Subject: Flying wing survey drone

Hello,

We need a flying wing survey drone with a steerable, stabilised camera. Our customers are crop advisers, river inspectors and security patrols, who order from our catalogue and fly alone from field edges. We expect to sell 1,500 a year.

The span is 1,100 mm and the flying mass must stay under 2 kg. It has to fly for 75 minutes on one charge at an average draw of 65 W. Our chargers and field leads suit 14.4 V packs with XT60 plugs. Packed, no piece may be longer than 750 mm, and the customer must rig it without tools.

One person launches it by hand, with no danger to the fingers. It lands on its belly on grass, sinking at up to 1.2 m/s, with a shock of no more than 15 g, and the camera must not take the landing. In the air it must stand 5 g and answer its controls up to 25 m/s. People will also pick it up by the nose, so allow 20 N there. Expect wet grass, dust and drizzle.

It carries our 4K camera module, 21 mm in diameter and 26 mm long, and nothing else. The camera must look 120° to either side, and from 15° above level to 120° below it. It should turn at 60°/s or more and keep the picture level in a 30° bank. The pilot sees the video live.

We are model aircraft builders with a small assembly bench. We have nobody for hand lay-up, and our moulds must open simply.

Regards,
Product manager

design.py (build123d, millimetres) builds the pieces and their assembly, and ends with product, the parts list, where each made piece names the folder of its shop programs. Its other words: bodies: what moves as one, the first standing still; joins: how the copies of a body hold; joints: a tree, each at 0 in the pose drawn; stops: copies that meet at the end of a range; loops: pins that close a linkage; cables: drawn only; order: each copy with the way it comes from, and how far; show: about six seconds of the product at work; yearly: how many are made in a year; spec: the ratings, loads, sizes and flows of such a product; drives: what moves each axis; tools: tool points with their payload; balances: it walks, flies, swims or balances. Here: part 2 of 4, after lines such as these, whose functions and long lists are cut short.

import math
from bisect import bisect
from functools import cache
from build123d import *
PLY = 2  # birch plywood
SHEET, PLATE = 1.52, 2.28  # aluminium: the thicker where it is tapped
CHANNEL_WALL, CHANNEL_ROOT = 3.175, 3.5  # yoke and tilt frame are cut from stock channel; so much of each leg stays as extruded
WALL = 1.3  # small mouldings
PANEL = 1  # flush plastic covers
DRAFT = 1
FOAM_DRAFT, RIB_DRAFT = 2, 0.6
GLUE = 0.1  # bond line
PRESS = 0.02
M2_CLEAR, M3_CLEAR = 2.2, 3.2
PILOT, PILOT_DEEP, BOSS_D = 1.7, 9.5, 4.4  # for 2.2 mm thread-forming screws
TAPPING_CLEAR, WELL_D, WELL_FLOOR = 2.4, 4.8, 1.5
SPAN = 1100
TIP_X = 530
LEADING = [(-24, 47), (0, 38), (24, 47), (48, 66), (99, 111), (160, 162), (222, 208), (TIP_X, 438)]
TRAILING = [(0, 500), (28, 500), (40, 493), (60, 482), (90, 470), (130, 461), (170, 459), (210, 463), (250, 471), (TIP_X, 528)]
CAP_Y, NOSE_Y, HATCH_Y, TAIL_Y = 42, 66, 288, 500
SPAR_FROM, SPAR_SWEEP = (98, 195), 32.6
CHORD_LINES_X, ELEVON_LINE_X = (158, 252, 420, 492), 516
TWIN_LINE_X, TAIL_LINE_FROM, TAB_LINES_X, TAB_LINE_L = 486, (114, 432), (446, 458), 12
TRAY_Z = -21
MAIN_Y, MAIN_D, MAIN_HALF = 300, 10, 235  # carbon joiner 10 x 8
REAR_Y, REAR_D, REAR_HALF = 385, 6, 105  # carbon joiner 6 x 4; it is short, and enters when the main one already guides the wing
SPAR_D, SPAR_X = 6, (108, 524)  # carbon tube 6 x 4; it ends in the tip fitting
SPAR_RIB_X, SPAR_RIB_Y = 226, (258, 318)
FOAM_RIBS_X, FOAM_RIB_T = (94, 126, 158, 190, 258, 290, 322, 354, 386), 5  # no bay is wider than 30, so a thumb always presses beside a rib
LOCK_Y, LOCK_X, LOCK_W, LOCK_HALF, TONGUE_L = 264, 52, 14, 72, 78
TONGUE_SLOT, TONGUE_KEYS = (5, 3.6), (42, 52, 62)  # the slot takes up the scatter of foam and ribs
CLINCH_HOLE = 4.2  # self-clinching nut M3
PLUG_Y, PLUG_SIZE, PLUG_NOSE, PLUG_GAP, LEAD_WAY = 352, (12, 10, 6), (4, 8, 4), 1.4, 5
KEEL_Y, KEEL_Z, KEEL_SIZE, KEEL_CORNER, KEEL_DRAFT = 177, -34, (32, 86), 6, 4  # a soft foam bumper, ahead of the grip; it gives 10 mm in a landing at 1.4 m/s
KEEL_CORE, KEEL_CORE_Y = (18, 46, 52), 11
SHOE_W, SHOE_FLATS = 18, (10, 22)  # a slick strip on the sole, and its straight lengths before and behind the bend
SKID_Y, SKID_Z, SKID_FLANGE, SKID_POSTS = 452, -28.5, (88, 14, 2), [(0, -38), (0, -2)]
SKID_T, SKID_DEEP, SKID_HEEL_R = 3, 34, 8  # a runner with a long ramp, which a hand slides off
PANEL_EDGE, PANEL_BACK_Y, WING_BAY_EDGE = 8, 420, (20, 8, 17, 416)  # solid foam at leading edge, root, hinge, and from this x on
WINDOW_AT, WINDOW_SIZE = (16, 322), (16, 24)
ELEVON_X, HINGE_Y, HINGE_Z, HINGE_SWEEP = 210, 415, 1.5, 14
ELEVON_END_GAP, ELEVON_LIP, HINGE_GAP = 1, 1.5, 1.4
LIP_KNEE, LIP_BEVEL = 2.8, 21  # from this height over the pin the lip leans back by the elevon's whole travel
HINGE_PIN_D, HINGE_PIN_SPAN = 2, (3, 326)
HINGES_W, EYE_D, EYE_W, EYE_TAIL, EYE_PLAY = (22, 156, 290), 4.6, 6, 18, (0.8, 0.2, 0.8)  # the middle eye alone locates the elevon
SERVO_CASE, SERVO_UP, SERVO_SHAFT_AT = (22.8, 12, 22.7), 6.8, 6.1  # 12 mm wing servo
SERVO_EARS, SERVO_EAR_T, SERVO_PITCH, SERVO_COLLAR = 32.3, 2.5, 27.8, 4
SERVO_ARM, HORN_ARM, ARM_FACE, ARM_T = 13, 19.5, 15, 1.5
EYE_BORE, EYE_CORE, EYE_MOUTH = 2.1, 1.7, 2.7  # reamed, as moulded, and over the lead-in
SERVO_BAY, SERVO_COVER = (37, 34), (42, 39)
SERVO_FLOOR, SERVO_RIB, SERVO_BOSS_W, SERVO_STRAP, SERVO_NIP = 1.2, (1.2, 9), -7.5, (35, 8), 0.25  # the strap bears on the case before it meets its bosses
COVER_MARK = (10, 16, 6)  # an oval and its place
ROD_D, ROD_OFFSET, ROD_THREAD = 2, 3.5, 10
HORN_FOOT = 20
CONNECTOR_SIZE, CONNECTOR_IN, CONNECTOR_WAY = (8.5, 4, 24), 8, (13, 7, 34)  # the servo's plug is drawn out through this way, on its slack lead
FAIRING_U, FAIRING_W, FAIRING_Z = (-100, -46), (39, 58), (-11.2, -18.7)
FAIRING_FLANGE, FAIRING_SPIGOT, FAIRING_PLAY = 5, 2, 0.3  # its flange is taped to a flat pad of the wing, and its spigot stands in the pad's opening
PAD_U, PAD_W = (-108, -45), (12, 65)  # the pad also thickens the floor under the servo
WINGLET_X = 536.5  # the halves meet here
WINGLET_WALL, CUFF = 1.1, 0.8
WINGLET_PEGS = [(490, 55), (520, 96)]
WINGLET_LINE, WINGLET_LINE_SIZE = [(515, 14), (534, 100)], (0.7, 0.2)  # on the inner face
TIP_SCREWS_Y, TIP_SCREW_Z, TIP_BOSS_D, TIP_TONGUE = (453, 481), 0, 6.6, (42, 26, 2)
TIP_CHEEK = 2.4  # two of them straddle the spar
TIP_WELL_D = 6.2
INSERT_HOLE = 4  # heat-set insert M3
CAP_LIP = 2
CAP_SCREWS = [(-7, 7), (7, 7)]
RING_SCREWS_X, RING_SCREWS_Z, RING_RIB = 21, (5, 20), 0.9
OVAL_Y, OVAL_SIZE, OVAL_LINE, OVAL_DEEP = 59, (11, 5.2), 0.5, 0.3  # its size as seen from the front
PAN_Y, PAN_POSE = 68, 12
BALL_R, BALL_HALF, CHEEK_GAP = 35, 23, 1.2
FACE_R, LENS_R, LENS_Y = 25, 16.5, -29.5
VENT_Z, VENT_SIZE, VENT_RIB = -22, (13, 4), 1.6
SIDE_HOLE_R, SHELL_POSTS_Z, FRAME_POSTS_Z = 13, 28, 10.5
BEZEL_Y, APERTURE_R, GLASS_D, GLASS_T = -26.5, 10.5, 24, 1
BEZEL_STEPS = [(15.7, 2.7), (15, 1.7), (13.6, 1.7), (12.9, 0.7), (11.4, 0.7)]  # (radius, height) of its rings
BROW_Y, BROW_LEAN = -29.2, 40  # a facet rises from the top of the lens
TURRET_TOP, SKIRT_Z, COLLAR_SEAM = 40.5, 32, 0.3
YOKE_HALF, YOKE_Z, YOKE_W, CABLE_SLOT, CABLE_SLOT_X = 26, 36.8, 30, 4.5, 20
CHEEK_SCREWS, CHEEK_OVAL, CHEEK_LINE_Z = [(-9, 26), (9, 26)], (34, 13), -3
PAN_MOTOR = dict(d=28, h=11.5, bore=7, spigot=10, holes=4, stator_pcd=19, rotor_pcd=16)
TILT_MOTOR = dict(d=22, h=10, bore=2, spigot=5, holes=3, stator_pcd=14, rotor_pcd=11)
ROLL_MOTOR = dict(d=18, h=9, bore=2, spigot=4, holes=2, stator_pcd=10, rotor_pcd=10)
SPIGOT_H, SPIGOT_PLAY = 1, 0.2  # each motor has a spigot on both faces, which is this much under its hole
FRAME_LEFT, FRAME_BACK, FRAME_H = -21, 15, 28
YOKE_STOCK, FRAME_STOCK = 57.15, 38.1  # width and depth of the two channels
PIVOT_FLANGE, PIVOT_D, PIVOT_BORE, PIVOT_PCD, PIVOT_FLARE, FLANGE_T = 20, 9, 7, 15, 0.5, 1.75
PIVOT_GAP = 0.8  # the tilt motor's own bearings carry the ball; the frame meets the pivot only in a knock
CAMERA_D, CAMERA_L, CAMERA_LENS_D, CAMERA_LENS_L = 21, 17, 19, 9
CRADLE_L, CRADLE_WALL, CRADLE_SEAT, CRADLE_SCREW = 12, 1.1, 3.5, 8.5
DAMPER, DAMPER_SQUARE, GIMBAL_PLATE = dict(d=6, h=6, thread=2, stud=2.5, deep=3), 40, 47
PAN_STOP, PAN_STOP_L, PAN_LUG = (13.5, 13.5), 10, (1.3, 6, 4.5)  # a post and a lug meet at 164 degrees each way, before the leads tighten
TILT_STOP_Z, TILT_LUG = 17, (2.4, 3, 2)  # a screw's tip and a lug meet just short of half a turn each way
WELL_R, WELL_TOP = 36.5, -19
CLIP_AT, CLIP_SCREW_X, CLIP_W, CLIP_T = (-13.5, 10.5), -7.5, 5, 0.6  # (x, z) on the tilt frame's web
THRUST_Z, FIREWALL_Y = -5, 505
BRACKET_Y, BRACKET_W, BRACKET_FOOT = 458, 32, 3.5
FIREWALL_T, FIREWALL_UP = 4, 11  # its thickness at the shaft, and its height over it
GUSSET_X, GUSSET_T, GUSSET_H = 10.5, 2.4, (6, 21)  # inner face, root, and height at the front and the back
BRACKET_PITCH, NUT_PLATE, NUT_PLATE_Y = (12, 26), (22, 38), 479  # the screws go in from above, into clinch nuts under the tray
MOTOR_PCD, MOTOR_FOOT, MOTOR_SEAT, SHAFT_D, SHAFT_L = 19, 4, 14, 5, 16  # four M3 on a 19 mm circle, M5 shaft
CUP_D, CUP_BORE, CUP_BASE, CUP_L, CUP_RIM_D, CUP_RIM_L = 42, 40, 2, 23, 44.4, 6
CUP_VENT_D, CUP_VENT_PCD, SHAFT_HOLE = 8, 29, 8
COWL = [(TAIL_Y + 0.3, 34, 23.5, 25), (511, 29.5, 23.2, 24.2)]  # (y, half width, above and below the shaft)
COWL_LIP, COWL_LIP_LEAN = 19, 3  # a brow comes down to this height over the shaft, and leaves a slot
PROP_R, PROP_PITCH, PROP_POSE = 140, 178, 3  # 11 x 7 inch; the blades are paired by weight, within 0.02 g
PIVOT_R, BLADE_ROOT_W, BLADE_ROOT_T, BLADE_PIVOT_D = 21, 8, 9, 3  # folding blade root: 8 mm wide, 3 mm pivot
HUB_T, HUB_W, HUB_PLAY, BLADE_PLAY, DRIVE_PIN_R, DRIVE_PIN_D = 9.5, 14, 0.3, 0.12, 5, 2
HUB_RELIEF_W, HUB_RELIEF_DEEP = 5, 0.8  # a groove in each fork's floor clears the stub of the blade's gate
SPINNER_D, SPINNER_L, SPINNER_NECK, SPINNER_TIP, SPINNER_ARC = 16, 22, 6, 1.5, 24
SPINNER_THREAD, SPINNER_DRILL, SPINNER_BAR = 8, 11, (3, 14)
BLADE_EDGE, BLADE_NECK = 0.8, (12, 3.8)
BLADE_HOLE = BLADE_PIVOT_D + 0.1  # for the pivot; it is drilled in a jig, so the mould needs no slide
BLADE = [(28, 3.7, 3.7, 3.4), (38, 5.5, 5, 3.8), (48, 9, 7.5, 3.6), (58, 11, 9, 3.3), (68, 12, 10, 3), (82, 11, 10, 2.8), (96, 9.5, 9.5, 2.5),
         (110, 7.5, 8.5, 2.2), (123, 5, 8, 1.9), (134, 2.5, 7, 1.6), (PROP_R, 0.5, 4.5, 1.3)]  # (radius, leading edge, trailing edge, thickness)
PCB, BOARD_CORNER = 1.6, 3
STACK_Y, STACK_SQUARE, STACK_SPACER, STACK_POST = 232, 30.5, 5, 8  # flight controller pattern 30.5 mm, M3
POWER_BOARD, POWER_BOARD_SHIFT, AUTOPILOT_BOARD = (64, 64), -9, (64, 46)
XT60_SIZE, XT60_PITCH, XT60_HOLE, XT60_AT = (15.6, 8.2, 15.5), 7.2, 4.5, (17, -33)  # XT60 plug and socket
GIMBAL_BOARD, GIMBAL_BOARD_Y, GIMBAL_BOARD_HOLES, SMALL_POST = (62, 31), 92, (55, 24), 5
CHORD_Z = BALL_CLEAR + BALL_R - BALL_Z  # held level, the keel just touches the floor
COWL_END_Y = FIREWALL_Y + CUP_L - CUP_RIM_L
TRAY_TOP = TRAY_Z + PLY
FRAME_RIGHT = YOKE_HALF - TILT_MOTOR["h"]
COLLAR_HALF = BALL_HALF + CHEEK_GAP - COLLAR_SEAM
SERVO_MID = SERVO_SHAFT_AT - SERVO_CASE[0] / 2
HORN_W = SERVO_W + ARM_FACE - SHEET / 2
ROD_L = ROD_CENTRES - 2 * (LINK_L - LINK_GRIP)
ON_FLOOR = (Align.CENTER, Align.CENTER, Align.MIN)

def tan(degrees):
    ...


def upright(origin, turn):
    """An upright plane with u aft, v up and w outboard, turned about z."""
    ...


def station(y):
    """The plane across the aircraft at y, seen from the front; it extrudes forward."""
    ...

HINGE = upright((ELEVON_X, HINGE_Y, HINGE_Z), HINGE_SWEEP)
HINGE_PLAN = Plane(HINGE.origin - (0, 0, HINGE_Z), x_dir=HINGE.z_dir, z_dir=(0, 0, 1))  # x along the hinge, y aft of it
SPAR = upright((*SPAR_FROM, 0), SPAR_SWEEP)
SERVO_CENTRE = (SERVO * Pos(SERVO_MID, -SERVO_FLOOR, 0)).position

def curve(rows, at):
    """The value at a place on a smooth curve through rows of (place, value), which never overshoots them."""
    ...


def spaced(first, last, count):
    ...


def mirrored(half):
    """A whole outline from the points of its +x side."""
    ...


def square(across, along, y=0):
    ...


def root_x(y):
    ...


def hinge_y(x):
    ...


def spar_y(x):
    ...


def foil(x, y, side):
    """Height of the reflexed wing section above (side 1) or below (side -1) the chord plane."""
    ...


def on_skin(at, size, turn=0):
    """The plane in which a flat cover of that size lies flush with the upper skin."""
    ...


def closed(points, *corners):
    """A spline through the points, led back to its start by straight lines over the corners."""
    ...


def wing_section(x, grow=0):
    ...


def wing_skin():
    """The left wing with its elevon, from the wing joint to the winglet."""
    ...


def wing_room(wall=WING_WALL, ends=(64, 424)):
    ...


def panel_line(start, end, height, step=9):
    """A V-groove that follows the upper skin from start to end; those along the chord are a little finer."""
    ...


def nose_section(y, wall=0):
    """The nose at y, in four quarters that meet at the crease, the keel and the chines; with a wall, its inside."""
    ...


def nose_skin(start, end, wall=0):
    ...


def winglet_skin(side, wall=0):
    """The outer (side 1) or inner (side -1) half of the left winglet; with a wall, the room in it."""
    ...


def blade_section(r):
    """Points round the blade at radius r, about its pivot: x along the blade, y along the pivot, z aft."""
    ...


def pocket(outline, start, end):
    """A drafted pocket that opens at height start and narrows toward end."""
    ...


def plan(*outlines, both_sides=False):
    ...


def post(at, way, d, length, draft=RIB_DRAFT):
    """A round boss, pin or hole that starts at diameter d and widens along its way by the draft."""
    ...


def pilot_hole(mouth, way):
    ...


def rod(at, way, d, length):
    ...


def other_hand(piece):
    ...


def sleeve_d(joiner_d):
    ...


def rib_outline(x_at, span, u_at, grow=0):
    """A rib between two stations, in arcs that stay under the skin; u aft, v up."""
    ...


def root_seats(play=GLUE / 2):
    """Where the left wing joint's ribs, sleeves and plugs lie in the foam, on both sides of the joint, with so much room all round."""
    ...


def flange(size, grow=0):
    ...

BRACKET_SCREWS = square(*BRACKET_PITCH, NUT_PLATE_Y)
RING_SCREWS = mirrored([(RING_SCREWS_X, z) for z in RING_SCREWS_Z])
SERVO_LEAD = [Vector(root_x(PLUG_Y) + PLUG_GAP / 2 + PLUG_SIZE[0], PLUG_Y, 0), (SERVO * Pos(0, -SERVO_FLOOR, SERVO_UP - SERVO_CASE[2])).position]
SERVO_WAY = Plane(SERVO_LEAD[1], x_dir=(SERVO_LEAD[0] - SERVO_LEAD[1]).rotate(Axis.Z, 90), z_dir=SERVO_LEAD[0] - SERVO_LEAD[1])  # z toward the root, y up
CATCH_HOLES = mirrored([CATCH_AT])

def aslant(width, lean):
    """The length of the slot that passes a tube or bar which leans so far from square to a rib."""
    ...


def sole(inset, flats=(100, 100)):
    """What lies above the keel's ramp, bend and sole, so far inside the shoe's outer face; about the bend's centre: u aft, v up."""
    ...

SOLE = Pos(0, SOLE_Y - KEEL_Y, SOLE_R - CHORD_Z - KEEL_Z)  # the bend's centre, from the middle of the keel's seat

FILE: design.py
def make_keel():
    """Takes the landing. It is matt black, and lies under the battery, so far aft that the camera looks past it."""
    with BuildPart() as keel:
        with BuildSketch():
            RectangleRounded(*KEEL_SIZE, KEEL_CORNER)
        extrude(amount=-CHORD_Z - KEEL_Z, taper=KEEL_DRAFT)
        with BuildSketch(Plane(SOLE * Plane.YZ.location)):
            add(sole(PANEL))
        extrude(amount=KEEL_SIZE[0], both=True, mode=Mode.INTERSECT)
        with BuildSketch():
            with Locations((0, KEEL_CORE_Y)):
                SlotOverall(KEEL_CORE[1], KEEL_CORE[0], rotation=90)
        extrude(amount=-KEEL_CORE[2], taper=KEEL_DRAFT, mode=Mode.SUBTRACT)  # the core evens out its section, so that all of its height yields
    return keel.part


def make_keel_shoe():
    """About the centre of its bend."""
    with BuildPart() as shoe:
        with BuildSketch(Plane.YZ):
            add(sole(0, SHOE_FLATS))
            add(sole(PANEL), mode=Mode.SUBTRACT)
        extrude(amount=SHOE_W / 2, both=True)
    return shoe.part


def make_skid():
    """A runner under the tail that rises out of the belly on a long ramp; its two posts go up to the tray."""
    end, high = SKID_FLANGE[0] / 2 - 2, TRAY_Z - SKID_Z
    with BuildPart() as skid:
        with BuildSketch(Plane.XY.offset(-SKID_FLANGE[2])):
            Rectangle(SKID_T, 2 * end + 2)
        extrude(amount=-2 * SKID_DEEP, taper=RIB_DRAFT)
        with BuildSketch(Plane.YZ) as side:
            add(plan([(-end, 0), (-end, -SKID_FLANGE[2] - 1), (end - SKID_DEEP * tan(FOAM_DRAFT), -SKID_DEEP - 1), (end, 0)]))
            fillet(side.vertices().sort_by(Axis.Y)[0], SKID_HEEL_R)
        extrude(amount=SKID_T, both=True, mode=Mode.INTERSECT)
        extrude(flange(SKID_FLANGE), amount=-SKID_FLANGE[2])
        for x, y in SKID_POSTS:
            add(post((x, y, high), (0, 0, -1), BOSS_D, high))
            add(pilot_hole((x, y, high), (0, 0, -1)), mode=Mode.SUBTRACT)
    return skid.part


def make_receiver_window():
    with BuildPart() as window:
        with BuildSketch():
            RectangleRounded(*WINDOW_SIZE, 1.5)
        extrude(amount=PANEL)
    return window.part


# ---------------------------------------------------------------- Nose


def turret_notch():
    return rod((0, PAN_Y, -8), (0, 0, -1), 2 * WELL_R, 60)


def make_nose_cap():
    with BuildPart() as bosses:
        for x, z in CAP_SCREWS:
            add(post((x, CAP_Y, z), (0, -1, 0), BOSS_D, CAP_Y - 10))
        add(nose_skin(3, CAP_Y + 1, WALL / 2), mode=Mode.INTERSECT)
    with BuildPart() as cap:
        add(nose_skin(0, CAP_Y))
        add(nose_skin(5, CAP_Y + 1, WALL), mode=Mode.SUBTRACT)
        add(bosses.part)
        for x, z in CAP_SCREWS:
            add(pilot_hole((x, CAP_Y, z), (0, -1, 0)), mode=Mode.SUBTRACT)
        add(turret_notch(), mode=Mode.SUBTRACT)  # the turret turns in this notch
    return cap.part


def make_nose_ring():
    with BuildPart() as front:
        add(Solid.make_loft([nose_section(y, WALL / 2) for y in (CAP_Y, CAP_Y + WALL)]))
        add(Solid.make_loft([nose_section(y, WALL + 0.25) for y in (CAP_Y - CAP_LIP, CAP_Y)]))  # lip for the cap
        add(Solid.extrude(Face(nose_section(CAP_Y - CAP_LIP, 2 * WALL)), (0, CAP_LIP, 0)), mode=Mode.SUBTRACT)
        split(bisect_by=Plane.XY.offset(WELL_TOP))
        for x, z in CAP_SCREWS:
            add(rod((x, CAP_Y - 1, z), (0, 1, 0), TAPPING_CLEAR, 4), mode=Mode.SUBTRACT)
    with BuildPart() as bosses:
        for x, z in RING_SCREWS:
            add(post((x, NOSE_Y - PLY, z), (0, -1, 0), BOSS_D, NOSE_Y - PLY - CAP_Y - WALL / 2))
        with BuildSketch(station(NOSE_Y - PLY - 1)):
            with Locations(*mirrored([(RING_SCREWS_X, sum(RING_SCREWS_Z) / 2)])):
                Rectangle(RING_RIB, RING_SCREWS_Z[1] - RING_SCREWS_Z[0])
        extrude(amount=NOSE_Y - PLY - 1 - CAP_Y - WALL / 2, taper=-RIB_DRAFT)
        add(nose_skin(CAP_Y, NOSE_Y, WALL / 2), mode=Mode.INTERSECT)
    with BuildPart() as oval:
        with BuildSketch(station(NOSE_Y - 1)):
            with Locations((0, nose_section(OVAL_Y).bounding_box().max.Z)):
                Ellipse(OVAL_SIZE[0] / 2, OVAL_SIZE[1] / 2)
                Ellipse(OVAL_SIZE[0] / 2 - OVAL_LINE, OVAL_SIZE[1] / 2 - OVAL_LINE, mode=Mode.SUBTRACT)
        extrude(amount=2 * (NOSE_Y - OVAL_Y))
        add(nose_skin(CAP_Y, NOSE_Y, OVAL_DEEP), mode=Mode.SUBTRACT)
    with BuildPart() as ring:
        add(nose_skin(CAP_Y, NOSE_Y))
        add(nose_skin(CAP_Y - 0.5, NOSE_Y + 0.5, WALL + 0.25), mode=Mode.SUBTRACT)
        add(turret_notch(), mode=Mode.SUBTRACT)
        add(front.part)
        add(oval.part, mode=Mode.SUBTRACT)
        add(bosses.part)
        for x, z in RING_SCREWS:
            add(pilot_hole((x, NOSE_Y - PLY, z), (0, -1, 0)), mode=Mode.SUBTRACT)
    return ring.part


# ---------------------------------------------------------------- Wings


def cover_plane():
    return on_skin((SERVO_CENTRE.X, SERVO_CENTRE.Y), SERVO_COVER[::-1], HINGE_SWEEP)


def spar_w(x):
    return (x - SPAR_FROM[0]) / math.cos(math.radians(SPAR_SWEEP))


def spar_rib_outline(grow=0):
    return rib_outline(lambda y: SPAR_RIB_X, SPAR_RIB_Y, lambda y: y - MAIN_Y, grow)


def fairing_outline(grow=0):
    """In plan, about the middle of its rear end: y aft."""
    wide, long = FAIRING_W[1] - FAIRING_W[0], FAIRING_U[1] - FAIRING_U[0]
    with BuildSketch() as outline:
        with Locations((0, -long / 2 + 1)):
            Rectangle(wide + 2 * grow, long + 2 + 2 * grow)
        fillet(outline.vertices().group_by(Axis.Y)[0], 7 + grow)
    return outline.sketch


FAIRING_MOUTH = Plane((0, 0, FAIRING_Z[0]), z_dir=(0, -1, math.tan(math.radians(8))))
FAIRING = HINGE_PLAN.location * Pos(sum(FAIRING_W) / 2, FAIRING_U[1], 0)


@cache
def wing_bays():
    """The hollows between spar web, sleeve webs and foam ribs."""
    nose, root, hinge, last = WING_BAY_EDGE
    edge = [(x, curve(LEADING, x) + nose) for x in (108, 160, 222, last)]
    with BuildSketch() as bays:
        add(plan([*edge, (last, hinge_y(last) - hinge), (ELEVON_X, HINGE_Y - hinge), (root_x(HINGE_Y - hinge) + root, HINGE_Y - hinge)]))
        with Locations(Pos(*SPAR_FROM) * Rot(0, 0, SPAR_SWEEP)):
            Rectangle(2 * SPAN, SPAR_D + 5, mode=Mode.SUBTRACT)
        with Locations((0, LOCK_Y)):
            Rectangle(2 * FOAM_RIBS_X[1] + FOAM_RIB_T, LOCK_W + 2 * FOAM_RIB_T, mode=Mode.SUBTRACT)
        with Locations((0, MAIN_Y)):
            Rectangle(2 * MAIN_HALF + 30, MAIN_D + 7, mode=Mode.SUBTRACT)
        with Locations((0, HINGE_Y)):
            Rectangle(2 * FOAM_RIBS_X[1], 2 * (HINGE_Y - REAR_Y) + REAR_D + 7, mode=Mode.SUBTRACT)
        with Locations(*[(x, MAIN_Y) for x in FOAM_RIBS_X]):
            Rectangle(FOAM_RIB_T, 400, mode=Mode.SUBTRACT)
        with Locations((SPAR_RIB_X, MAIN_Y)):
            Rectangle(PLY + 6, 400, mode=Mode.SUBTRACT)
        with Locations(Pos(SERVO_CENTRE) * Rot(0, 0, HINGE_SWEEP) * Pos(4.5, 4)):
            Rectangle(SERVO_COVER[1] + 16, SERVO_COVER[0] + 34, mode=Mode.SUBTRACT)
    with BuildPart() as hollow:
        for face in bays.faces().filter_by(lambda f: f.area > 300):
            add(pocket(face, 0, 22))
            add(pocket(face, 0, -16))
        add(wing_room(), mode=Mode.INTERSECT)
    return hollow.part


def along_spar(middle, half, inboard, outboard=0):
    """A strip of the tip fitting that is swept like the spar: x aft, y outboard of the wing's tip face."""
    return plan([(middle + side * half + w * tan(SPAR_SWEEP), w) for side, w in ((-1, -inboard), (1, -inboard), (1, outboard), (-1, outboard))])


def across_spar(half):
    return half / math.cos(math.radians(SPAR_SWEEP))


TIP_FACE = Pos(TIP_X, sum(TIP_SCREWS_Y) / 2, TIP_SCREW_Z) * Plane.YZ.location
TIP_SPAR = spar_y(TIP_X) - sum(TIP_SCREWS_Y) / 2


def tip_tongue(grow=0):
    """The part of the tip fitting that lies in the wing: a flat tongue, and a bar as deep as the spar."""
    with BuildPart() as tongue:
        for middle, half, thick in ((0, TIP_TONGUE[1] / 2, TIP_TONGUE[2]), (TIP_SPAR, across_spar(SPAR_D / 2 + TIP_CHEEK), SPAR_D)):
            with BuildSketch(Plane.XZ):
                add(along_spar(middle, half + grow, TIP_TONGUE[0] + grow, grow))
            extrude(amount=thick / 2 + grow, both=True)
    return tongue.part


def servo_bay():
    with BuildPart() as bay:
        with Locations(Pos(SERVO_CENTRE.X, SERVO_CENTRE.Y, -SERVO_CASE[1] / 2 - GLUE) * Rot(0, 0, HINGE_SWEEP)):
            Box(SERVO_BAY[1], SERVO_BAY[0], 30, align=ON_FLOOR)
    return bay.part


@cache
def fixed_wing():
    """The left wing without its elevon, hollowed, before it is parted into shell and panel."""
    face = ELEVON_LIP + HINGE_GAP
    with BuildPart() as wing:
        add(wing_skin())
        with BuildSketch():
            add(plan([(x, hinge_y(x) - face / math.cos(math.radians(HINGE_SWEEP))) for x in (ELEVON_X, SPAN / 2)] + [(SPAN / 2, 560), (ELEVON_X, 560)]))
        extrude(amount=20, both=True, mode=Mode.SUBTRACT)
        add(wing_bays(), mode=Mode.SUBTRACT)
        add(root_seats(), mode=Mode.SUBTRACT)
        add(rod(SPAR.from_local_coords((0, 0, spar_w(SPAR_X[0]) - 0.5)), SPAR.z_dir, SPAR_D + GLUE, spar_w(SPAR_X[1]) - spar_w(SPAR_X[0]) + 1), mode=Mode.SUBTRACT)
        with BuildSketch(upright((SPAR_RIB_X, MAIN_Y, 0), 0)):
            add(spar_rib_outline(GLUE))
        extrude(amount=PLY / 2 + GLUE / 2, both=True, mode=Mode.SUBTRACT)
        add(rod(SERVO_LEAD[1], SERVO_LEAD[0] - SERVO_LEAD[1], LEAD_WAY, (SERVO_LEAD[0] - SERVO_LEAD[1]).length + 2), mode=Mode.SUBTRACT)  # the servo's lead
        with Locations(SERVO_WAY.offset(-2)):
            Box(*CONNECTOR_WAY, align=ON_FLOOR, mode=Mode.SUBTRACT)
        add(servo_bay(), mode=Mode.SUBTRACT)
        add(tip_tongue(GLUE).moved(TIP_FACE), mode=Mode.SUBTRACT)
    return wing.part


@cache
def panel_zone():
    """The lower panel's place: under the chord plane, from just behind the leading edge to the hinge."""
    edge = [(x, curve(LEADING, x) + PANEL_EDGE) for x in (60, 99, 160, TIP_X)]
    with BuildPart() as zone:
        with BuildSketch():
            add(plan([*edge, (SPAN / 2, edge[-1][1] + 15), (SPAN / 2, 550), (ELEVON_X + 1, 550), (ELEVON_X + 1, PANEL_BACK_Y), (40, PANEL_BACK_Y)]))
        extrude(amount=-25)
    return zone.part


@cache
def make_left_wing_shell():
    inner, servo, middle, outer = CHORD_LINES_X
    nose = lambda x: (x, curve(LEADING, x) + 0.3)
    with BuildPart() as shell:
        add(fixed_wing())
        add(panel_zone(), mode=Mode.SUBTRACT)
        with Locations((LOCK_X, LOCK_Y, 0)):
            Box(2 * TONGUE_L - LOCK_W + GLUE, LOCK_W + GLUE, 2 * SHEET + GLUE, mode=Mode.SUBTRACT)  # the tongue is pushed home in it
        with Locations(*[HINGE_PLAN.location * Pos(w, 0, 0) for w in HINGES_W]):
            Box(EYE_W + GLUE, 2 * EYE_TAIL + GLUE, 4 * HINGE_Z + GLUE, mode=Mode.SUBTRACT)
        with BuildSketch(cover_plane().offset(-PANEL)):
            RectangleRounded(SERVO_COVER[1] + 0.6, SERVO_COVER[0] + 0.6, 3.3)
        extrude(amount=4, mode=Mode.SUBTRACT)
        lines = [((84, spar_y(84)), (outer + 1, spar_y(outer + 1))), (nose(inner), (inner, spar_y(inner))), (nose(outer), (outer, spar_y(outer))),
                 ((middle, spar_y(middle)), (middle, hinge_y(middle))), ((servo, SERVO_CENTRE.Y + 16), (servo, hinge_y(servo))), ((servo, spar_y(servo)), (servo, SERVO_CENTRE.Y - 20)),
                 ((60, HINGE_Y - 12), (ELEVON_X + 2, HINGE_Y - 3.5)), (nose(TWIN_LINE_X), (TWIN_LINE_X, spar_y(TWIN_LINE_X))),
                 (TAIL_LINE_FROM, (TAIL_LINE_FROM[0], curve(TRAILING, TAIL_LINE_FROM[0]) + 1)), *(((x, spar_y(x)), (x, spar_y(x) + TAB_LINE_L)) for x in TAB_LINES_X)]
        for start, end in lines:
            add(panel_line(start, end, foil), mode=Mode.SUBTRACT)
    return shell.part


@cache
def make_left_wing_panel():
    with BuildPart() as panel:
        add(fixed_wing())
        add(panel_zone(), mode=Mode.INTERSECT)
        with BuildSketch(HINGE_PLAN.offset(FAIRING_Z[0])):
            with Locations((sum(PAD_W) / 2, sum(PAD_U) / 2)):
                RectangleRounded(PAD_W[1] - PAD_W[0], PAD_U[1] - PAD_U[0], 4)
        extrude(amount=4, taper=-10)
        with BuildSketch(Plane(FAIRING).offset(-3)):
            add(fairing_outline(FAIRING_PLAY))
        extrude(amount=-12, mode=Mode.SUBTRACT)  # servo arm and pushrod come out here
    return panel.part


def horn_outline():
    """About the hinge line: u aft, v up."""
    front = HINGE_PIN_D / 2 + 0.2
    with BuildSketch() as outline:
        add(plan([(front, 0.5), (HORN_FOOT, 0.5), (HORN_FOOT, -3), (2.1, -HORN_ARM - 2.1), (-2.6, -HORN_ARM + 1.5), (front, -6.5)]))
        with Locations((0, -HORN_ARM)):
            Circle(3.2)
    return outline.sketch


@cache
def make_left_elevon():
    ends = (ELEVON_X + ELEVON_END_GAP, TIP_X - ELEVON_END_GAP)
    seat = HINGE_PIN_D / 2 + GLUE / 4
    with BuildPart() as elevon:
        add(wing_skin())
        with BuildSketch():
            add(plan([(x, hinge_y(x) - ELEVON_LIP / math.cos(math.radians(HINGE_SWEEP))) for x in ends] + [(x, 560) for x in ends[::-1]]))
        extrude(amount=20, both=True, mode=Mode.INTERSECT)
        with BuildSketch(HINGE.offset(-10)) as rebate:  # the hinge pin lies under the upper lip
            with Locations((seat, seat)):
                Rectangle(10, 12, align=Align.MAX)
            fillet(rebate.vertices().sort_by_distance((seat, seat, 0))[0], seat)
            with Locations(Pos(-ELEVON_LIP, LIP_KNEE) * Rot(0, 0, -LIP_BEVEL)):
                Rectangle(4, 8, align=(Align.MAX, Align.CENTER))
        extrude(amount=SPAN / 2, mode=Mode.SUBTRACT)
        for w, play in zip(HINGES_W, EYE_PLAY):
            with Locations(HINGE.location * Pos(0, 0, w)):
                Box(EYE_D + 1.4, 20, EYE_W + 2 * play, mode=Mode.SUBTRACT)
        with Locations(HINGE.location * Pos(0, 0.5 + GLUE / 2, HORN_W)):
            Box(2 * HORN_FOOT + GLUE, 12, SHEET + GLUE, align=(Align.CENTER, Align.MAX, Align.CENTER), mode=Mode.SUBTRACT)
        add(panel_line((ELEVON_LINE_X, hinge_y(ELEVON_LINE_X) - 3), (ELEVON_LINE_X, curve(TRAILING, ELEVON_LINE_X) + 1), foil), mode=Mode.SUBTRACT)
    return elevon.part


def make_right_wing_shell():
    return other_hand(make_left_wing_shell())


def make_right_wing_panel():
    return other_hand(make_left_wing_panel())


def make_right_elevon():
    return other_hand(make_left_elevon())


def make_spar_rib():
    """Hands the spar's load to the main joiner's sleeve."""
    with BuildPart() as rib:
        with BuildSketch():
            add(spar_rib_outline())
            Circle(sleeve_d(MAIN_D) / 2 + GLUE, mode=Mode.SUBTRACT)
            with Locations((spar_y(SPAR_RIB_X) - MAIN_Y, 0)):
                SlotOverall(aslant(SPAR_D, SPAR_SWEEP), SPAR_D + GLUE, mode=Mode.SUBTRACT)
        extrude(amount=PLY / 2, both=True)
    return rib.part

def make_lock_tongue():
    with BuildPart() as tongue:
        with BuildSketch():
            with Locations((TONGUE_L / 2 - LOCK_W / 2, 0)):
                RectangleRounded(TONGUE_L, LOCK_W, 4)
            SlotOverall(*TONGUE_SLOT, mode=Mode.SUBTRACT)
            with Locations(*[(x, 0) for x in TONGUE_KEYS]):
                Circle(3, mode=Mode.SUBTRACT)  # the glue keys through these
        extrude(amount=SHEET)
    return tongue.part


def make_hinge_eye(bore=EYE_BORE):
    with BuildPart() as eye:
        with BuildSketch():
            Circle(EYE_D / 2)
            Rectangle(EYE_TAIL, 2 * HINGE_Z, align=(Align.MAX, Align.CENTER))
            Circle(bore / 2, mode=Mode.SUBTRACT)
        extrude(amount=EYE_W / 2, both=True)
        chamfer(eye.edges().filter_by(GeomType.CIRCLE).filter_by(lambda e: e.radius < HINGE_PIN_D * 0.75), (EYE_MOUTH - bore) / 2)
    return eye.part


def make_horn():
    with BuildPart() as horn:
        with BuildSketch():
            add(horn_outline())
            with Locations((0, -HORN_ARM)):
                Circle(M2_CLEAR / 2, mode=Mode.SUBTRACT)
        extrude(amount=SHEET / 2, both=True)
    return horn.part


SERVO_EAR_HOLES = [(SERVO_MID + way * SERVO_PITCH / 2, 0) for way in (-1, 1)]
SERVO_BOSSES = [(SERVO_BOSS_W, way * SERVO_PITCH / 2) for way in (-1, 1)]


def make_servo_frame():
    """About the middle of the servo's lower flank, x along its shaft: ribs locate its ears and its ends."""
    half, inner, top = SERVO_BAY[0] / 2 - 3 * GLUE, SERVO_CASE[0] / 2 + GLUE, SERVO_CASE[1] - SERVO_NIP
    back = 3 * GLUE - SERVO_BAY[1] / 2
    with BuildPart() as frame:
        with BuildSketch():
            with Locations((SERVO_UP, 0)):
                Rectangle(SERVO_UP - back, 2 * half, align=(Align.MAX, Align.CENTER))
        extrude(amount=-SERVO_FLOOR)
        with BuildSketch():
            with Locations(*[(x, way * (half - 0.5 + inner) / 2) for x in (-GLUE - SERVO_RIB[0] / 2, SERVO_EAR_T + GLUE + SERVO_RIB[0] / 2) for way in (-1, 1)]):
                Rectangle(SERVO_RIB[0], half - 0.5 - inner)
        extrude(amount=SERVO_RIB[1], taper=0.6)
        for x, y in SERVO_BOSSES:
            add(post((x, y, top), (0, 0, -1), BOSS_D, top))
            add(pilot_hole((x, y, top), (0, 0, -1)), mode=Mode.SUBTRACT)
    return frame.part


def make_servo_strap():
    with BuildPart() as strap:
        with BuildSketch():
            with Locations((SERVO_BOSS_W, 0)):
                SlotOverall(*SERVO_STRAP, rotation=90)
            with Locations(*SERVO_BOSSES):
                Circle(TAPPING_CLEAR / 2, mode=Mode.SUBTRACT)
        extrude(amount=SHEET)
    return strap.part


def cover_mark(grow):
    with BuildSketch() as oval:
        with Locations((0, COVER_MARK[2])):
            SlotOverall(COVER_MARK[1] + 2 * grow, COVER_MARK[0] + 2 * grow)
    return oval.sketch


def make_servo_cover():
    with BuildPart() as cover:
        with BuildSketch():
            RectangleRounded(*SERVO_COVER[::-1], 3)
        extrude(amount=PANEL)
        with BuildSketch(Plane.XY.offset(PANEL)):
            add(cover_mark(0.15))
            add(cover_mark(-0.15), mode=Mode.SUBTRACT)
        extrude(amount=-0.3, mode=Mode.SUBTRACT)
    return cover.part


def make_rod_fairing():
    top, bottom = FAIRING_Z
    front = FAIRING_U[0] - FAIRING_U[1]

    def hull(wall):
        with BuildPart() as solid:
            with BuildSketch(Plane.XY.offset(top)):
                add(fairing_outline(-wall))
            extrude(amount=bottom - top - 1, taper=DRAFT)
            with BuildSketch(Plane.YZ):
                with BuildLine():
                    TangentArc((front + 14, bottom + wall), (front - 1, top - 2.5 + wall), tangent=(-1, 0))
                    Polyline((front - 1, top - 2.5 + wall), (front - 1, 0), (5, 0), (5, bottom + wall), (front + 14, bottom + wall))
                make_face()
            extrude(amount=20, both=True, mode=Mode.INTERSECT)
        return solid.part

    with BuildPart() as fairing:
        add(hull(0))
        with BuildSketch(Plane.XY.offset(top)):
            add(fairing_outline(FAIRING_FLANGE))
        extrude(amount=-PANEL)
        with BuildSketch(Plane.XY.offset(top)):
            add(fairing_outline())
            add(fairing_outline(-PANEL), mode=Mode.SUBTRACT)
            Rectangle(SPAN, 6, mode=Mode.SUBTRACT)
        extrude(amount=FAIRING_SPIGOT)
        add(hull(PANEL), mode=Mode.SUBTRACT)
        split(bisect_by=FAIRING_MOUTH)  # open at the back for the pushrod
    return fairing.part


def make_pushrod():
    """Along z; both ends are threaded for ball links."""
    with BuildPart() as pushrod:
        Cylinder(ROD_D / 2, ROD_L, align=ON_FLOOR)
    return pushrod.part


# ---------------------------------------------------------------- Winglets


def make_tip_fitting():
    """About the wing's tip face, z outboard: a forked tongue that is glued to the spar's end and into the wing, and two bosses with inserts."""
    pitch, reach = TIP_SCREWS_Y[1] - TIP_SCREWS_Y[0], WINGLET_X - TIP_X
    with BuildPart() as fitting:
        with BuildSketch():
            SlotCenterToCenter(pitch, TIP_BOSS_D + 0.4)
        extrude(amount=2)
        add(tip_tongue())
        with BuildSketch(Plane.XZ):
            add(along_spar(TIP_SPAR, across_spar(SPAR_D / 2 + GLUE), TIP_TONGUE[0] + 1, SPAR_X[1] + 3 - TIP_X))
        extrude(amount=SPAR_D, both=True, mode=Mode.SUBTRACT)
        for x in (-pitch / 2, pitch / 2):
            add(post((x, 0, reach), (0, 0, -1), TIP_BOSS_D, reach - 1))
            add(rod((x, 0, 1), (0, 0, 1), INSERT_HOLE, reach), mode=Mode.SUBTRACT)
    return fitting.part


@cache
def make_left_winglet_inner():
    with BuildPart() as pegs:
        for y, z in WINGLET_PEGS:
            add(post((WINGLET_X, y, z), (-1, 0, 0), 3, 8))
        add(winglet_skin(-1, WINGLET_WALL / 2), mode=Mode.INTERSECT)
    with BuildPart() as line:
        with BuildSketch(Plane.YZ.offset(WINGLET_X - 1)):
            SlotArc(Edge.make_line(*WINGLET_LINE), WINGLET_LINE_SIZE[0])
        extrude(amount=-8)
        add(winglet_skin(-1, WINGLET_LINE_SIZE[1]), mode=Mode.SUBTRACT)
    with BuildPart() as half:
        add(winglet_skin(-1))
        add(line.part, mode=Mode.SUBTRACT)
        add(Solid.make_loft([wing_section(TIP_X, CUFF + k * 0.4).moved(Pos(k * (WINGLET_X - TIP_X - 0.3), 0, 0)) for k in (0, 1)]))  # cuff that meets the wing
        add(winglet_skin(-1, WINGLET_WALL), mode=Mode.SUBTRACT)
        add(pegs.part)
        for y, z in WINGLET_PEGS:
            add(rod((WINGLET_X - 1, y, z), (1, 0, 0), 1.9, 3))
        with BuildSketch(Plane.YZ.offset(TIP_X - 1)):
            with Locations((sum(TIP_SCREWS_Y) / 2, TIP_SCREW_Z)):
                SlotCenterToCenter(TIP_SCREWS_Y[1] - TIP_SCREWS_Y[0], TIP_BOSS_D + 0.7)
        extrude(amount=WINGLET_X - TIP_X, mode=Mode.SUBTRACT)
    return half.part


@cache
def make_left_winglet_outer():
    with BuildPart() as bosses:
        for y, z in WINGLET_PEGS:
            add(post((WINGLET_X, y, z), (1, 0, 0), 4, 14))
        for y in TIP_SCREWS_Y:
            add(post((WINGLET_X, y, TIP_SCREW_Z), (1, 0, 0), TIP_WELL_D + 2 * WINGLET_WALL, 16, DRAFT))
        add(winglet_skin(1, WINGLET_WALL / 2), mode=Mode.INTERSECT)
    with BuildPart() as half:
        add(winglet_skin(1))
        add(winglet_skin(1, WINGLET_WALL), mode=Mode.SUBTRACT)
        add(bosses.part)
        for y, z in WINGLET_PEGS:
            add(rod((WINGLET_X - 1, y, z), (1, 0, 0), 2, 3.5), mode=Mode.SUBTRACT)
        for y in TIP_SCREWS_Y:
            add(post((WINGLET_X + WELL_FLOOR, y, TIP_SCREW_Z), (1, 0, 0), TIP_WELL_D, 16, DRAFT), mode=Mode.SUBTRACT)
            add(rod((WINGLET_X - 1, y, TIP_SCREW_Z), (1, 0, 0), M3_CLEAR, 4), mode=Mode.SUBTRACT)
    return half.part


def make_right_winglet_inner():
    return other_hand(make_left_winglet_inner())


def make_right_winglet_outer():
    return other_hand(make_left_winglet_outer())


# ---------------------------------------------------------------- Camera turret: origin at the ball's centre, the lens toward -y


def circle_of(pcd, count, start=0):
    return [(pcd / 2 * math.cos(a), pcd / 2 * math.sin(a)) for a in (math.radians(start + 360 * k / count) for k in range(count))]


def motor_holes(motor, face):
    return circle_of(motor[face + "_pcd"], motor["holes"], 45 if motor["holes"] == 4 else 0)


def channel(left, right, web, width, stock):
    """A length of channel whose legs are milled true on both faces: their inner faces at x = left and right, the web's at z = web. The legs end round about the x axis."""
    middle = (left + right) / 2
    with BuildPart() as cut:
        with BuildSketch(Plane.XZ):
            with Locations((middle, web + PLATE)):
                Rectangle(stock, PLATE + CHANNEL_ROOT, align=(Align.CENTER, Align.MAX))
            with Locations((middle, web)):
                Rectangle(stock - 2 * CHANNEL_WALL, CHANNEL_ROOT, align=(Align.CENTER, Align.MAX), mode=Mode.SUBTRACT)
            with Locations((left - PLATE / 2, web), (right + PLATE / 2, web)):
                Rectangle(PLATE, web + width, align=(Align.CENTER, Align.MAX))
        extrude(amount=width, both=True)
        with BuildSketch(Plane.YZ):
            Circle(width / 2)
            Rectangle(width, web + 2 * PLATE, align=(Align.CENTER, Align.MIN))
        extrude(amount=2 * BALL_R, both=True, mode=Mode.INTERSECT)
    return cut.part


def make_gimbal_plate():
    with BuildPart() as plate:
        with BuildSketch():
            RectangleRounded(GIMBAL_PLATE, GIMBAL_PLATE, (GIMBAL_PLATE - DAMPER_SQUARE) / 2)
            with PolarLocations(GIMBAL_PLATE / 2 + 6, 2, 90):
                Circle(14, mode=Mode.SUBTRACT)
            with Locations(*mirrored([(GIMBAL_PLATE / 2, -7)])):
                Circle(7, mode=Mode.SUBTRACT)
            Circle(PAN_MOTOR["spigot"] / 2, mode=Mode.SUBTRACT)
            with Locations(*motor_holes(PAN_MOTOR, "stator"), PAN_STOP, *CATCH_HOLES):
                Circle(M2_CLEAR / 2, mode=Mode.SUBTRACT)
            with Locations(*square(DAMPER_SQUARE, DAMPER_SQUARE)):
                Circle(1, mode=Mode.SUBTRACT)  # tapped M2
        extrude(amount=PLATE)
    return plate.part


def make_yoke():
    with BuildPart() as yoke:
        add(channel(-YOKE_HALF, YOKE_HALF, YOKE_Z, YOKE_W, YOKE_STOCK))
        with BuildSketch(Plane.XY.offset(YOKE_Z - CHANNEL_ROOT)):
            with Locations(*motor_holes(PAN_MOTOR, "rotor")):
                Circle(M2_CLEAR / 2)
            Circle(PAN_MOTOR["spigot"] / 2)
            with Locations((CABLE_SLOT_X - BALL_R, 0)):
                SlotOverall(2 * BALL_R, CABLE_SLOT)  # the leads lie in this slot, clear of the ball
        extrude(amount=TURRET_TOP, mode=Mode.SUBTRACT)
        with BuildSketch(Plane.YZ):
            with Locations(*motor_holes(TILT_MOTOR, "stator")):
                Circle(M2_CLEAR / 2)
            Circle(TILT_MOTOR["spigot"] / 2)
            with Locations(*CHEEK_SCREWS):
                Circle(1)  # tapped M2
        extrude(amount=BALL_R, mode=Mode.SUBTRACT)
        with BuildSketch(Plane.YZ):
            Circle((PIVOT_D + SPIGOT_PLAY) / 2)
            with Locations(*circle_of(PIVOT_PCD, 2), *CHEEK_SCREWS, (0, TILT_STOP_Z)):
                Circle(1)  # tapped M2
        extrude(amount=-BALL_R, mode=Mode.SUBTRACT)
    return yoke.part


def make_collar():
    top, under = TURRET_TOP, YOKE_Z + PLATE
    with BuildPart() as collar:
        add(post((0, 0, top), (0, 0, -1), 2 * BALL_R - 0.5, top - SKIRT_Z, DRAFT))
        add(post((0, 0, under), (0, 0, -1), 2 * (BALL_R - WALL) - 0.5, top - SKIRT_Z, DRAFT), mode=Mode.SUBTRACT)
        with BuildSketch(Plane.XY.offset(under)):
            with Locations(*[(0, way * (YOKE_W / 2 + 0.9)) for way in (-1, 1)]):
                Rectangle(YOKE_W, 1.2)  # these ribs sit astride the yoke
        extrude(amount=-PLATE)
        with BuildSketch(Plane.XY.offset(SKIRT_Z)):
            Rectangle(2 * COLLAR_HALF, 3 * BALL_R)
        extrude(amount=top, taper=DRAFT, mode=Mode.INTERSECT)
        with BuildSketch():
            with Locations(*motor_holes(PAN_MOTOR, "rotor")):
                Circle(M2_CLEAR / 2)
            Circle(PAN_MOTOR["spigot"] / 2)
        extrude(amount=top, mode=Mode.SUBTRACT)
        with BuildSketch(Plane.XY.offset(top)):
            with Locations(Pos(-Vector(PAN_STOP)) * Rot(0, 0, 45)):
                Rectangle(*PAN_LUG[:2])
        extrude(amount=PAN_LUG[2], taper=DRAFT)
    return collar.part


def turret_form(wall=0):
    """Half a ball under a drum; its top slopes a little toward +x, for draft."""
    r = BALL_R - wall
    with BuildPart() as form:
        with BuildSketch(Plane.YZ):
            with BuildLine():
                CenterArc((0, 0), r, 180, 90)
                Polyline((0, -r), (0, TURRET_TOP + 2), (-r, TURRET_TOP + 2), (-r, 0))
            make_face()
        revolve(axis=Axis.Z, revolution_arc=180)
        split(bisect_by=Plane((BALL_HALF + CHEEK_GAP, 0, TURRET_TOP - wall * 0.95), z_dir=(-math.tan(math.radians(DRAFT)), 0, -1)))
    return form.part


def make_cheek():
    arm = YOKE_HALF + PLATE
    with BuildPart() as wells:
        for y, z in CHEEK_SCREWS:
            add(post((arm, y, z), (1, 0, 0), WELL_D + 2 * WALL, 10, DRAFT))
        add(turret_form(WALL / 2), mode=Mode.INTERSECT)
    with BuildPart() as lines:
        with BuildSketch(Plane.YZ):
            with Locations((0, CHEEK_LINE_Z)):
                Rectangle(2 * BALL_R, 0.7)
            with Locations((0, CHEEK_SCREWS[0][1])):
                SlotOverall(*CHEEK_OVAL)
                SlotOverall(CHEEK_OVAL[0] - 1.4, CHEEK_OVAL[1] - 1.4, mode=Mode.SUBTRACT)
        extrude(amount=BALL_R + 1)
        add(turret_form(0.25), mode=Mode.SUBTRACT)
    with BuildPart() as cheek:
        add(turret_form())
        add(turret_form(WALL), mode=Mode.SUBTRACT)
        split(bisect_by=Plane.YZ.offset(BALL_HALF + CHEEK_GAP))
        add(wells.part)
        add(lines.part, mode=Mode.SUBTRACT)
        for y, z in CHEEK_SCREWS:
            add(post((arm + WELL_FLOOR, y, z), (1, 0, 0), WELL_D, 10, DRAFT), mode=Mode.SUBTRACT)
            add(rod((arm - 1, y, z), (1, 0, 0), M2_CLEAR, 4), mode=Mode.SUBTRACT)
    return cheek.part


def ball_form(side, wall=0):
    """The front (side -1) or rear (side 1) half of the ball between its two flats; with a wall, the room in it."""
    r, lean = BALL_R - wall, math.tan(math.radians(0.7)) * BALL_R
    with BuildPart() as form:
        with BuildSketch():
            with BuildLine():
                if side > 0:
                    rim = (0, r)
                else:
                    rim = (FACE_R * r / BALL_R, -math.sqrt(BALL_R**2 - FACE_R**2) * r / BALL_R)
                    Polyline(rim, (LENS_R - wall / 2, LENS_Y + wall), (0, LENS_Y + wall))  # a shallow cone frames the lens
                RadiusArc((r, 0), rim, -side * r)
                Polyline((r, 0), (0, 0), (0, r if side > 0 else LENS_Y + wall))
            make_face()
        revolve(axis=Axis.Y)
        with BuildSketch():
            add(plan(mirrored([(BALL_HALF - wall + lean, -side * BALL_R), (BALL_HALF - wall - lean * 1.1, side * BALL_R * 1.1)])))
        extrude(amount=BALL_R + 1, both=True, mode=Mode.INTERSECT)
        if side < 0:
            split(bisect_by=Plane((0, BROW_Y, LENS_R), z_dir=(0, 1, -tan(BROW_LEAN))).offset(wall))
    return form.part


def tilt_opening():
    return rod((-BALL_R, 0, 0), (1, 0, 0), 2 * SIDE_HOLE_R, 2 * BALL_R)


def make_ball_front():
    with BuildPart() as bosses:
        for way in (-1, 1):
            add(post((0, 0, way * SHELL_POSTS_Z), (0, -1, 0), BOSS_D, 24))
        add(rod((0, BEZEL_Y, 0), (0, -1, 0), 2 * (LENS_R + WALL), 4))
        add(ball_form(-1, WALL / 2), mode=Mode.INTERSECT)
    with BuildPart() as shell:
        add(ball_form(-1))
        add(ball_form(-1, WALL), mode=Mode.SUBTRACT)
        add(bosses.part)
        for way in (-1, 1):
            add(rod((0, 1, way * SHELL_POSTS_Z), (0, -1, 0), BOSS_D, 1))  # spigots for the rear shell
            add(pilot_hole((0, 1, way * SHELL_POSTS_Z), (0, -1, 0)), mode=Mode.SUBTRACT)
        add(rod((0, 0, 0), (0, -1, 0), 2 * LENS_R, BALL_R), mode=Mode.SUBTRACT)
        add(tilt_opening(), mode=Mode.SUBTRACT)
        with BuildSketch(Plane.XZ):
            with Locations(*mirrored([((VENT_SIZE[0] + VENT_RIB) / 2, VENT_Z)])):
                RectangleRounded(*VENT_SIZE, 1.2)
        extrude(amount=BALL_R, mode=Mode.SUBTRACT)  # air for the camera
        with Locations((0.3 - BALL_HALF, 0, -TILT_STOP_Z)):
            Box(TILT_LUG[0] + 0.3, *TILT_LUG[1:], align=(Align.MAX, Align.MAX, Align.CENTER))
    return shell.part


BALL_WELLS = [(way * z, y) for z, y in ((SHELL_POSTS_Z, 1), (FRAME_POSTS_Z, FRAME_BACK + PLATE)) for way in (-1, 1)]  # (z, y of the face that is drawn tight)


def make_ball_rear():
    with BuildPart() as wells:
        for z, y in BALL_WELLS:
            add(post((0, y if y > 1 else 0, z), (0, 1, 0), WELL_D + 2 * WALL, BALL_R, 0.5))
        add(ball_form(1, WALL / 2), mode=Mode.INTERSECT)
    with BuildPart() as shell:
        add(ball_form(1))
        add(ball_form(1, WALL), mode=Mode.SUBTRACT)
        add(wells.part)
        for z, y in BALL_WELLS:
            add(post((0, y + WELL_FLOOR, z), (0, 1, 0), WELL_D, BALL_R, 0.5), mode=Mode.SUBTRACT)
            add(rod((0, -1, z), (0, 1, 0), TAPPING_CLEAR, BALL_R), mode=Mode.SUBTRACT)
        for way in (-1, 1):
            add(rod((0, 1, way * SHELL_POSTS_Z), (0, -1, 0), BOSS_D + 0.2, 2), mode=Mode.SUBTRACT)
        add(tilt_opening(), mode=Mode.SUBTRACT)
    return shell.part


def make_bezel():
    """About the lens axis, z toward the front, from the seat in the front shell."""
    seat, rim = LENS_R - GLUE, GLASS_D / 2 + 0.4
    with BuildPart() as bezel:
        with BuildSketch(Plane.XZ):
            Polygon((APERTURE_R, -1), (rim, -1), (rim, -2), (LENS_R + WALL, -2), (LENS_R + WALL, 0), (seat, 0), (seat, BEZEL_STEPS[0][1]), *BEZEL_STEPS, (APERTURE_R, -0.2), align=None)
        revolve(axis=Axis.Z)
    return bezel.part


def make_tilt_frame():
    """The web is at +z here, which is aft in the ball."""
    with BuildPart() as frame:
        add(channel(FRAME_LEFT + PLATE, FRAME_RIGHT - PLATE, FRAME_BACK, FRAME_H, FRAME_STOCK))
        split(bisect_by=Plane.YZ.offset(FRAME_LEFT))  # the channel's root is milled flush with this leg, clear of the ball's flat side
        with BuildSketch():
            with Locations(*motor_holes(ROLL_MOTOR, "stator")):
                Circle(M2_CLEAR / 2)
            with Locations((0, -FRAME_POSTS_Z), (0, FRAME_POSTS_Z), (CLIP_SCREW_X, -CLIP_AT[1])):
                Circle(1)  # tapped M2
            Circle(ROLL_MOTOR["spigot"] / 2)
        extrude(amount=BALL_R, mode=Mode.SUBTRACT)
        with BuildSketch(Plane.YZ):
            with Locations(*motor_holes(TILT_MOTOR, "rotor")):
                Circle(M2_CLEAR / 2)
            Circle(TILT_MOTOR["spigot"] / 2)
        extrude(amount=BALL_R, mode=Mode.SUBTRACT)
        with BuildSketch(Plane.YZ):
            Circle(PIVOT_D / 2 + PIVOT_GAP)
            with Locations(*motor_holes(TILT_MOTOR, "rotor")):
                Circle(WELL_D / 2)  # the rotor's screws and their driver pass here
        extrude(amount=-BALL_R, mode=Mode.SUBTRACT)
    return frame.part


def turned(profile):
    """A solid of revolution about z from (radius, z) points."""
    with BuildPart() as solid:
        with BuildSketch(Plane.XZ):
            add(plan(profile))
        revolve(axis=Axis.Z)
    return solid.part


PIVOT_L = YOKE_HALF + FRAME_LEFT + 2 * PLATE + 0.5
PIVOT_OUTSIDE = [(PIVOT_D / 2 - 0.3, PIVOT_L), (PIVOT_D / 2, PIVOT_L - 0.3), (PIVOT_D / 2, 0), (PIVOT_FLANGE / 2, 0), (PIVOT_FLANGE / 2, -FLANGE_T)]


def make_tilt_pivot():
    """Leads the cables and their plugs into the ball."""
    with BuildPart() as pivot:
        add(turned([*PIVOT_OUTSIDE, (PIVOT_BORE / 2 + PIVOT_FLARE, -FLANGE_T), (PIVOT_BORE / 2, PIVOT_FLARE - FLANGE_T), (PIVOT_BORE / 2, PIVOT_L)]))
        with Locations(*circle_of(PIVOT_PCD, 2)):
            Hole(M2_CLEAR / 2, 2 * FLANGE_T)
    return pivot.part


CRADLE_R = CAMERA_D / 2 + CRADLE_WALL
CRADLE_OUTSIDE = [(CRADLE_R - 0.3, CRADLE_L), (CRADLE_R, CRADLE_L - 0.3), (CRADLE_R, 0)]
CRADLE_INSIDE = [(CAMERA_D / 2 + 0.35, CRADLE_L), (CAMERA_D / 2 + 0.05, CRADLE_L - 0.3), (CAMERA_D / 2 + 0.05, CRADLE_SEAT), (CAMERA_D / 2 - 1, CRADLE_SEAT), (CAMERA_D / 2 - 1, FLANGE_T)]


def make_camera_cradle():
    with BuildPart() as cradle:
        add(turned([*CRADLE_OUTSIDE, (ROLL_MOTOR["spigot"] / 2, 0), (ROLL_MOTOR["spigot"] / 2, FLANGE_T), *CRADLE_INSIDE[::-1]]))
        with Locations(*motor_holes(ROLL_MOTOR, "rotor")):
            Hole(M2_CLEAR / 2, 2 * FLANGE_T)
        add(rod((0, -CAMERA_D, CRADLE_SCREW), (0, 1, 0), M2_CLEAR, 2 * CAMERA_D), mode=Mode.SUBTRACT)
    return cradle.part


# ---------------------------------------------------------------- Motor mount and propeller: z along the shaft, aft

MOTOR_HOLES = circle_of(MOTOR_PCD, 4, 45)
SHAFT_UP = THRUST_Z - TRAY_TOP


def firewall_t(up):
    """The firewall's thickness so far above the shaft; its back is square, its front has draft."""
    return FIREWALL_T - up * tan(RIB_DRAFT)


def make_motor_bracket():
    """A firewall between two gussets, about the middle of its foot's rear edge."""
    foot, top, root = FIREWALL_Y - BRACKET_Y, SHAFT_UP + FIREWALL_UP, firewall_t(BRACKET_FOOT - SHAFT_UP)
    with BuildPart() as bracket:
        with BuildSketch(Plane.XY.offset(BRACKET_FOOT)):
            add(plan(mirrored([(GUSSET_X, -root), (GUSSET_X, 1 - foot), (GUSSET_X + GUSSET_T, 1 - foot), (GUSSET_X + GUSSET_T, 1)])))
        extrude(amount=top - BRACKET_FOOT, taper=RIB_DRAFT)
        with BuildSketch(Plane.YZ):
            add(plan([(0, 0), (0, top), (-root, top), (-root - 0.2, GUSSET_H[1]), (-foot, GUSSET_H[0]), (-foot, 0)]))
        extrude(amount=BRACKET_W, both=True, mode=Mode.INTERSECT)
        with BuildSketch() as sole:
            Rectangle(BRACKET_W, foot + 1, align=(Align.CENTER, Align.MAX))
            fillet(sole.vertices().group_by(Axis.Y)[0], 3)
        extrude(amount=BRACKET_FOOT)
        for x, y in BRACKET_SCREWS:
            add(rod((x, y - FIREWALL_Y, 0), (0, 0, 1), M3_CLEAR, BRACKET_FOOT), mode=Mode.SUBTRACT)
        with BuildSketch(Plane.XZ):
            with Locations((0, SHAFT_UP)):
                Circle(SHAFT_HOLE / 2)
                with Locations(*MOTOR_HOLES):
                    Circle(M3_CLEAR / 2)
        extrude(amount=root, mode=Mode.SUBTRACT)
    return bracket.part


def make_nut_plate():
    """Spreads the bracket's clamping over the tray."""
    with BuildPart() as plate:
        with BuildSketch():
            RectangleRounded(*NUT_PLATE, 3)
            with Locations(*square(*BRACKET_PITCH)):
                Circle(CLINCH_HOLE / 2, mode=Mode.SUBTRACT)
        extrude(amount=SHEET)
    return plate.part


CUP_OUTSIDE = [(CUP_RIM_D / 2 - 0.5, CUP_L), (CUP_RIM_D / 2, CUP_L - 0.5), (CUP_RIM_D / 2, CUP_L - CUP_RIM_L), (CUP_D / 2, CUP_L - CUP_RIM_L), (CUP_D / 2, 0.5), (CUP_D / 2 - 0.5, 0)]
CUP_INSIDE = [(CUP_BORE / 2 + 0.5, CUP_L), (CUP_BORE / 2, CUP_L - 0.5), (CUP_BORE / 2, CUP_BASE)]


def make_motor_cup():
    with BuildPart() as cup:
        add(turned([*CUP_OUTSIDE, (SHAFT_HOLE / 2, 0), (SHAFT_HOLE / 2, CUP_BASE), *CUP_INSIDE[::-1]]))
        with Locations(*MOTOR_HOLES):
            Hole(M3_CLEAR / 2, 2 * CUP_BASE)
        with PolarLocations(CUP_VENT_PCD / 2, 4):
            Hole(CUP_VENT_D / 2, 2 * CUP_BASE)  # cooling air, and the motor's leads
    return cup.part


def cowl_form(wall=0):
    """Along y, about the shaft: from the body's tail to the rim of the motor cup."""
    rim = CUP_D / 2 + GLUE + WALL
    sections = []
    for y, half, above, below in [*COWL, (COWL_END_Y, rim, rim, rim)]:
        points = [((half - wall) * math.sin(t), y, ((above + below) / 2 - wall) * math.cos(t) + (above - below) / 2) for t in spaced(0, 2 * math.pi, 25)[:-1]]
        sections.append(Wire([Edge.make_spline([Vector(p) for p in points], periodic=True, parameters=list(range(25)))]))
    return Solid.make_loft(sections)


COWL_BROW = Plane((0, COWL[0][0], COWL_LIP), z_dir=(0, tan(COWL_LIP_LEAN), 1))


def make_cowl():
    with BuildPart() as room:
        add(cowl_form(WALL + 0.15))
        split(bisect_by=COWL_BROW, keep=Keep.BOTTOM)
    with BuildPart() as behind_brow:
        add(post((0, COWL[0][0] + WALL, 0), (0, 1, 0), CUP_D + 2 * GLUE, CUP_L + 5))
        split(bisect_by=COWL_BROW)
    with BuildPart() as cowl:
        add(cowl_form())
        add(room.part, mode=Mode.SUBTRACT)
        add(behind_brow.part, mode=Mode.SUBTRACT)
        add(rod((0, FIREWALL_Y, 0), (0, 1, 0), CUP_D + 2 * GLUE, CUP_L), mode=Mode.SUBTRACT)
    return cowl.part


HUB_FLOOR = PIVOT_R - BLADE_ROOT_T / 2 - BLADE_PLAY
HUB_HALF = PIVOT_R + HUB_T / 2


def make_hub():
    """About its middle; the pivots lie along y."""
    with BuildPart() as hub:
        with BuildSketch(Plane.XZ):
            SlotOverall(2 * HUB_HALF, HUB_T)
            with Locations(*mirrored([(PIVOT_R, 0)])):
                Circle(BLADE_PIVOT_D / 2 + 0.05, mode=Mode.SUBTRACT)
        extrude(amount=HUB_W / 2, both=True)
        with Locations(*mirrored([(HUB_FLOOR + HUB_T, 0)])):
            Box(2 * HUB_T, BLADE_ROOT_W + HUB_PLAY, 2 * HUB_T, mode=Mode.SUBTRACT)  # the fork's floor stops the blade, open and folded
        with Locations(*mirrored([(HUB_FLOOR, 0)])):
            Box(2 * HUB_RELIEF_DEEP, HUB_RELIEF_W, 2 * HUB_T, mode=Mode.SUBTRACT)
        Hole(SHAFT_D / 2 + 0.05)
        with Locations(*mirrored([(DRIVE_PIN_R, 0)])):
            Hole((DRIVE_PIN_D - PRESS) / 2)
    return hub.part


def make_blade():
    half, neck, slim = BLADE_ROOT_T / 2, BLADE_NECK[0], BLADE_NECK[1] / 2
    with BuildPart() as blade:
        add(Solid.make_loft([closed(blade_section(r)) for r in spaced(BLADE[0][0], PROP_R, 23)]))
        with BuildSketch(Plane.XZ) as root:
            add(plan([(-half, -half), (2, -half), (neck - 4, -slim - 0.2), (neck, -slim / 2), (neck, slim / 2), (neck - 4, slim + 0.2), (half, half), (-half, half)]))
            fillet(root.vertices().sort_by_distance((-half, half, 0))[0], half - 0.05)  # this corner rolls past the fork's floor; the square one stops on it
            Circle(BLADE_HOLE / 2, mode=Mode.SUBTRACT)
        extrude(amount=BLADE_ROOT_W / 2, both=True)
    return blade.part


def make_spinner():
    r = SPINNER_D / 2
    with BuildPart() as spinner:
        with BuildSketch(Plane.XZ):
            with BuildLine():
                Polyline((0, SPINNER_L), (0, SPINNER_DRILL + 1.26), (2.1, SPINNER_DRILL), (2.1, SPINNER_THREAD), (SHAFT_D / 2, SPINNER_THREAD), (SHAFT_D / 2, 0), (r, 0), (r, SPINNER_NECK))
                RadiusArc((r, SPINNER_NECK), (SPINNER_TIP, SPINNER_L), -SPINNER_ARC)
                Line((SPINNER_TIP, SPINNER_L), (0, SPINNER_L))
            make_face()
        revolve(axis=Axis.Z)
        add(rod((-r, 0, SPINNER_BAR[1]), (1, 0, 0), SPINNER_BAR[0], 2 * r), mode=Mode.SUBTRACT)  # for a tommy bar
    return spinner.part


# ---------------------------------------------------------------- Circuit boards, bare


def bare_board(size, holes, d, shift=0):
    with BuildPart() as board:
        with BuildSketch():
            with Locations((0, shift)):
                RectangleRounded(*size, BOARD_CORNER)
            with Locations(*holes):
                Circle(d / 2, mode=Mode.SUBTRACT)
        extrude(amount=PCB)
    return board.part


def make_power_board():
    with BuildPart() as board:
        add(bare_board(POWER_BOARD, square(STACK_SQUARE, STACK_SQUARE), M3_CLEAR, POWER_BOARD_SHIFT))
        with Locations(*mirrored([XT60_AT])), GridLocations(XT60_PITCH, 0, 2, 1):
            Hole(XT60_HOLE / 2)
    return board.part


def make_autopilot_board():
    return bare_board(AUTOPILOT_BOARD, square(STACK_SQUARE, STACK_SQUARE), M3_CLEAR)


def make_gimbal_board():
    return bare_board(GIMBAL_BOARD, square(*GIMBAL_BOARD_HOLES), M2_CLEAR)
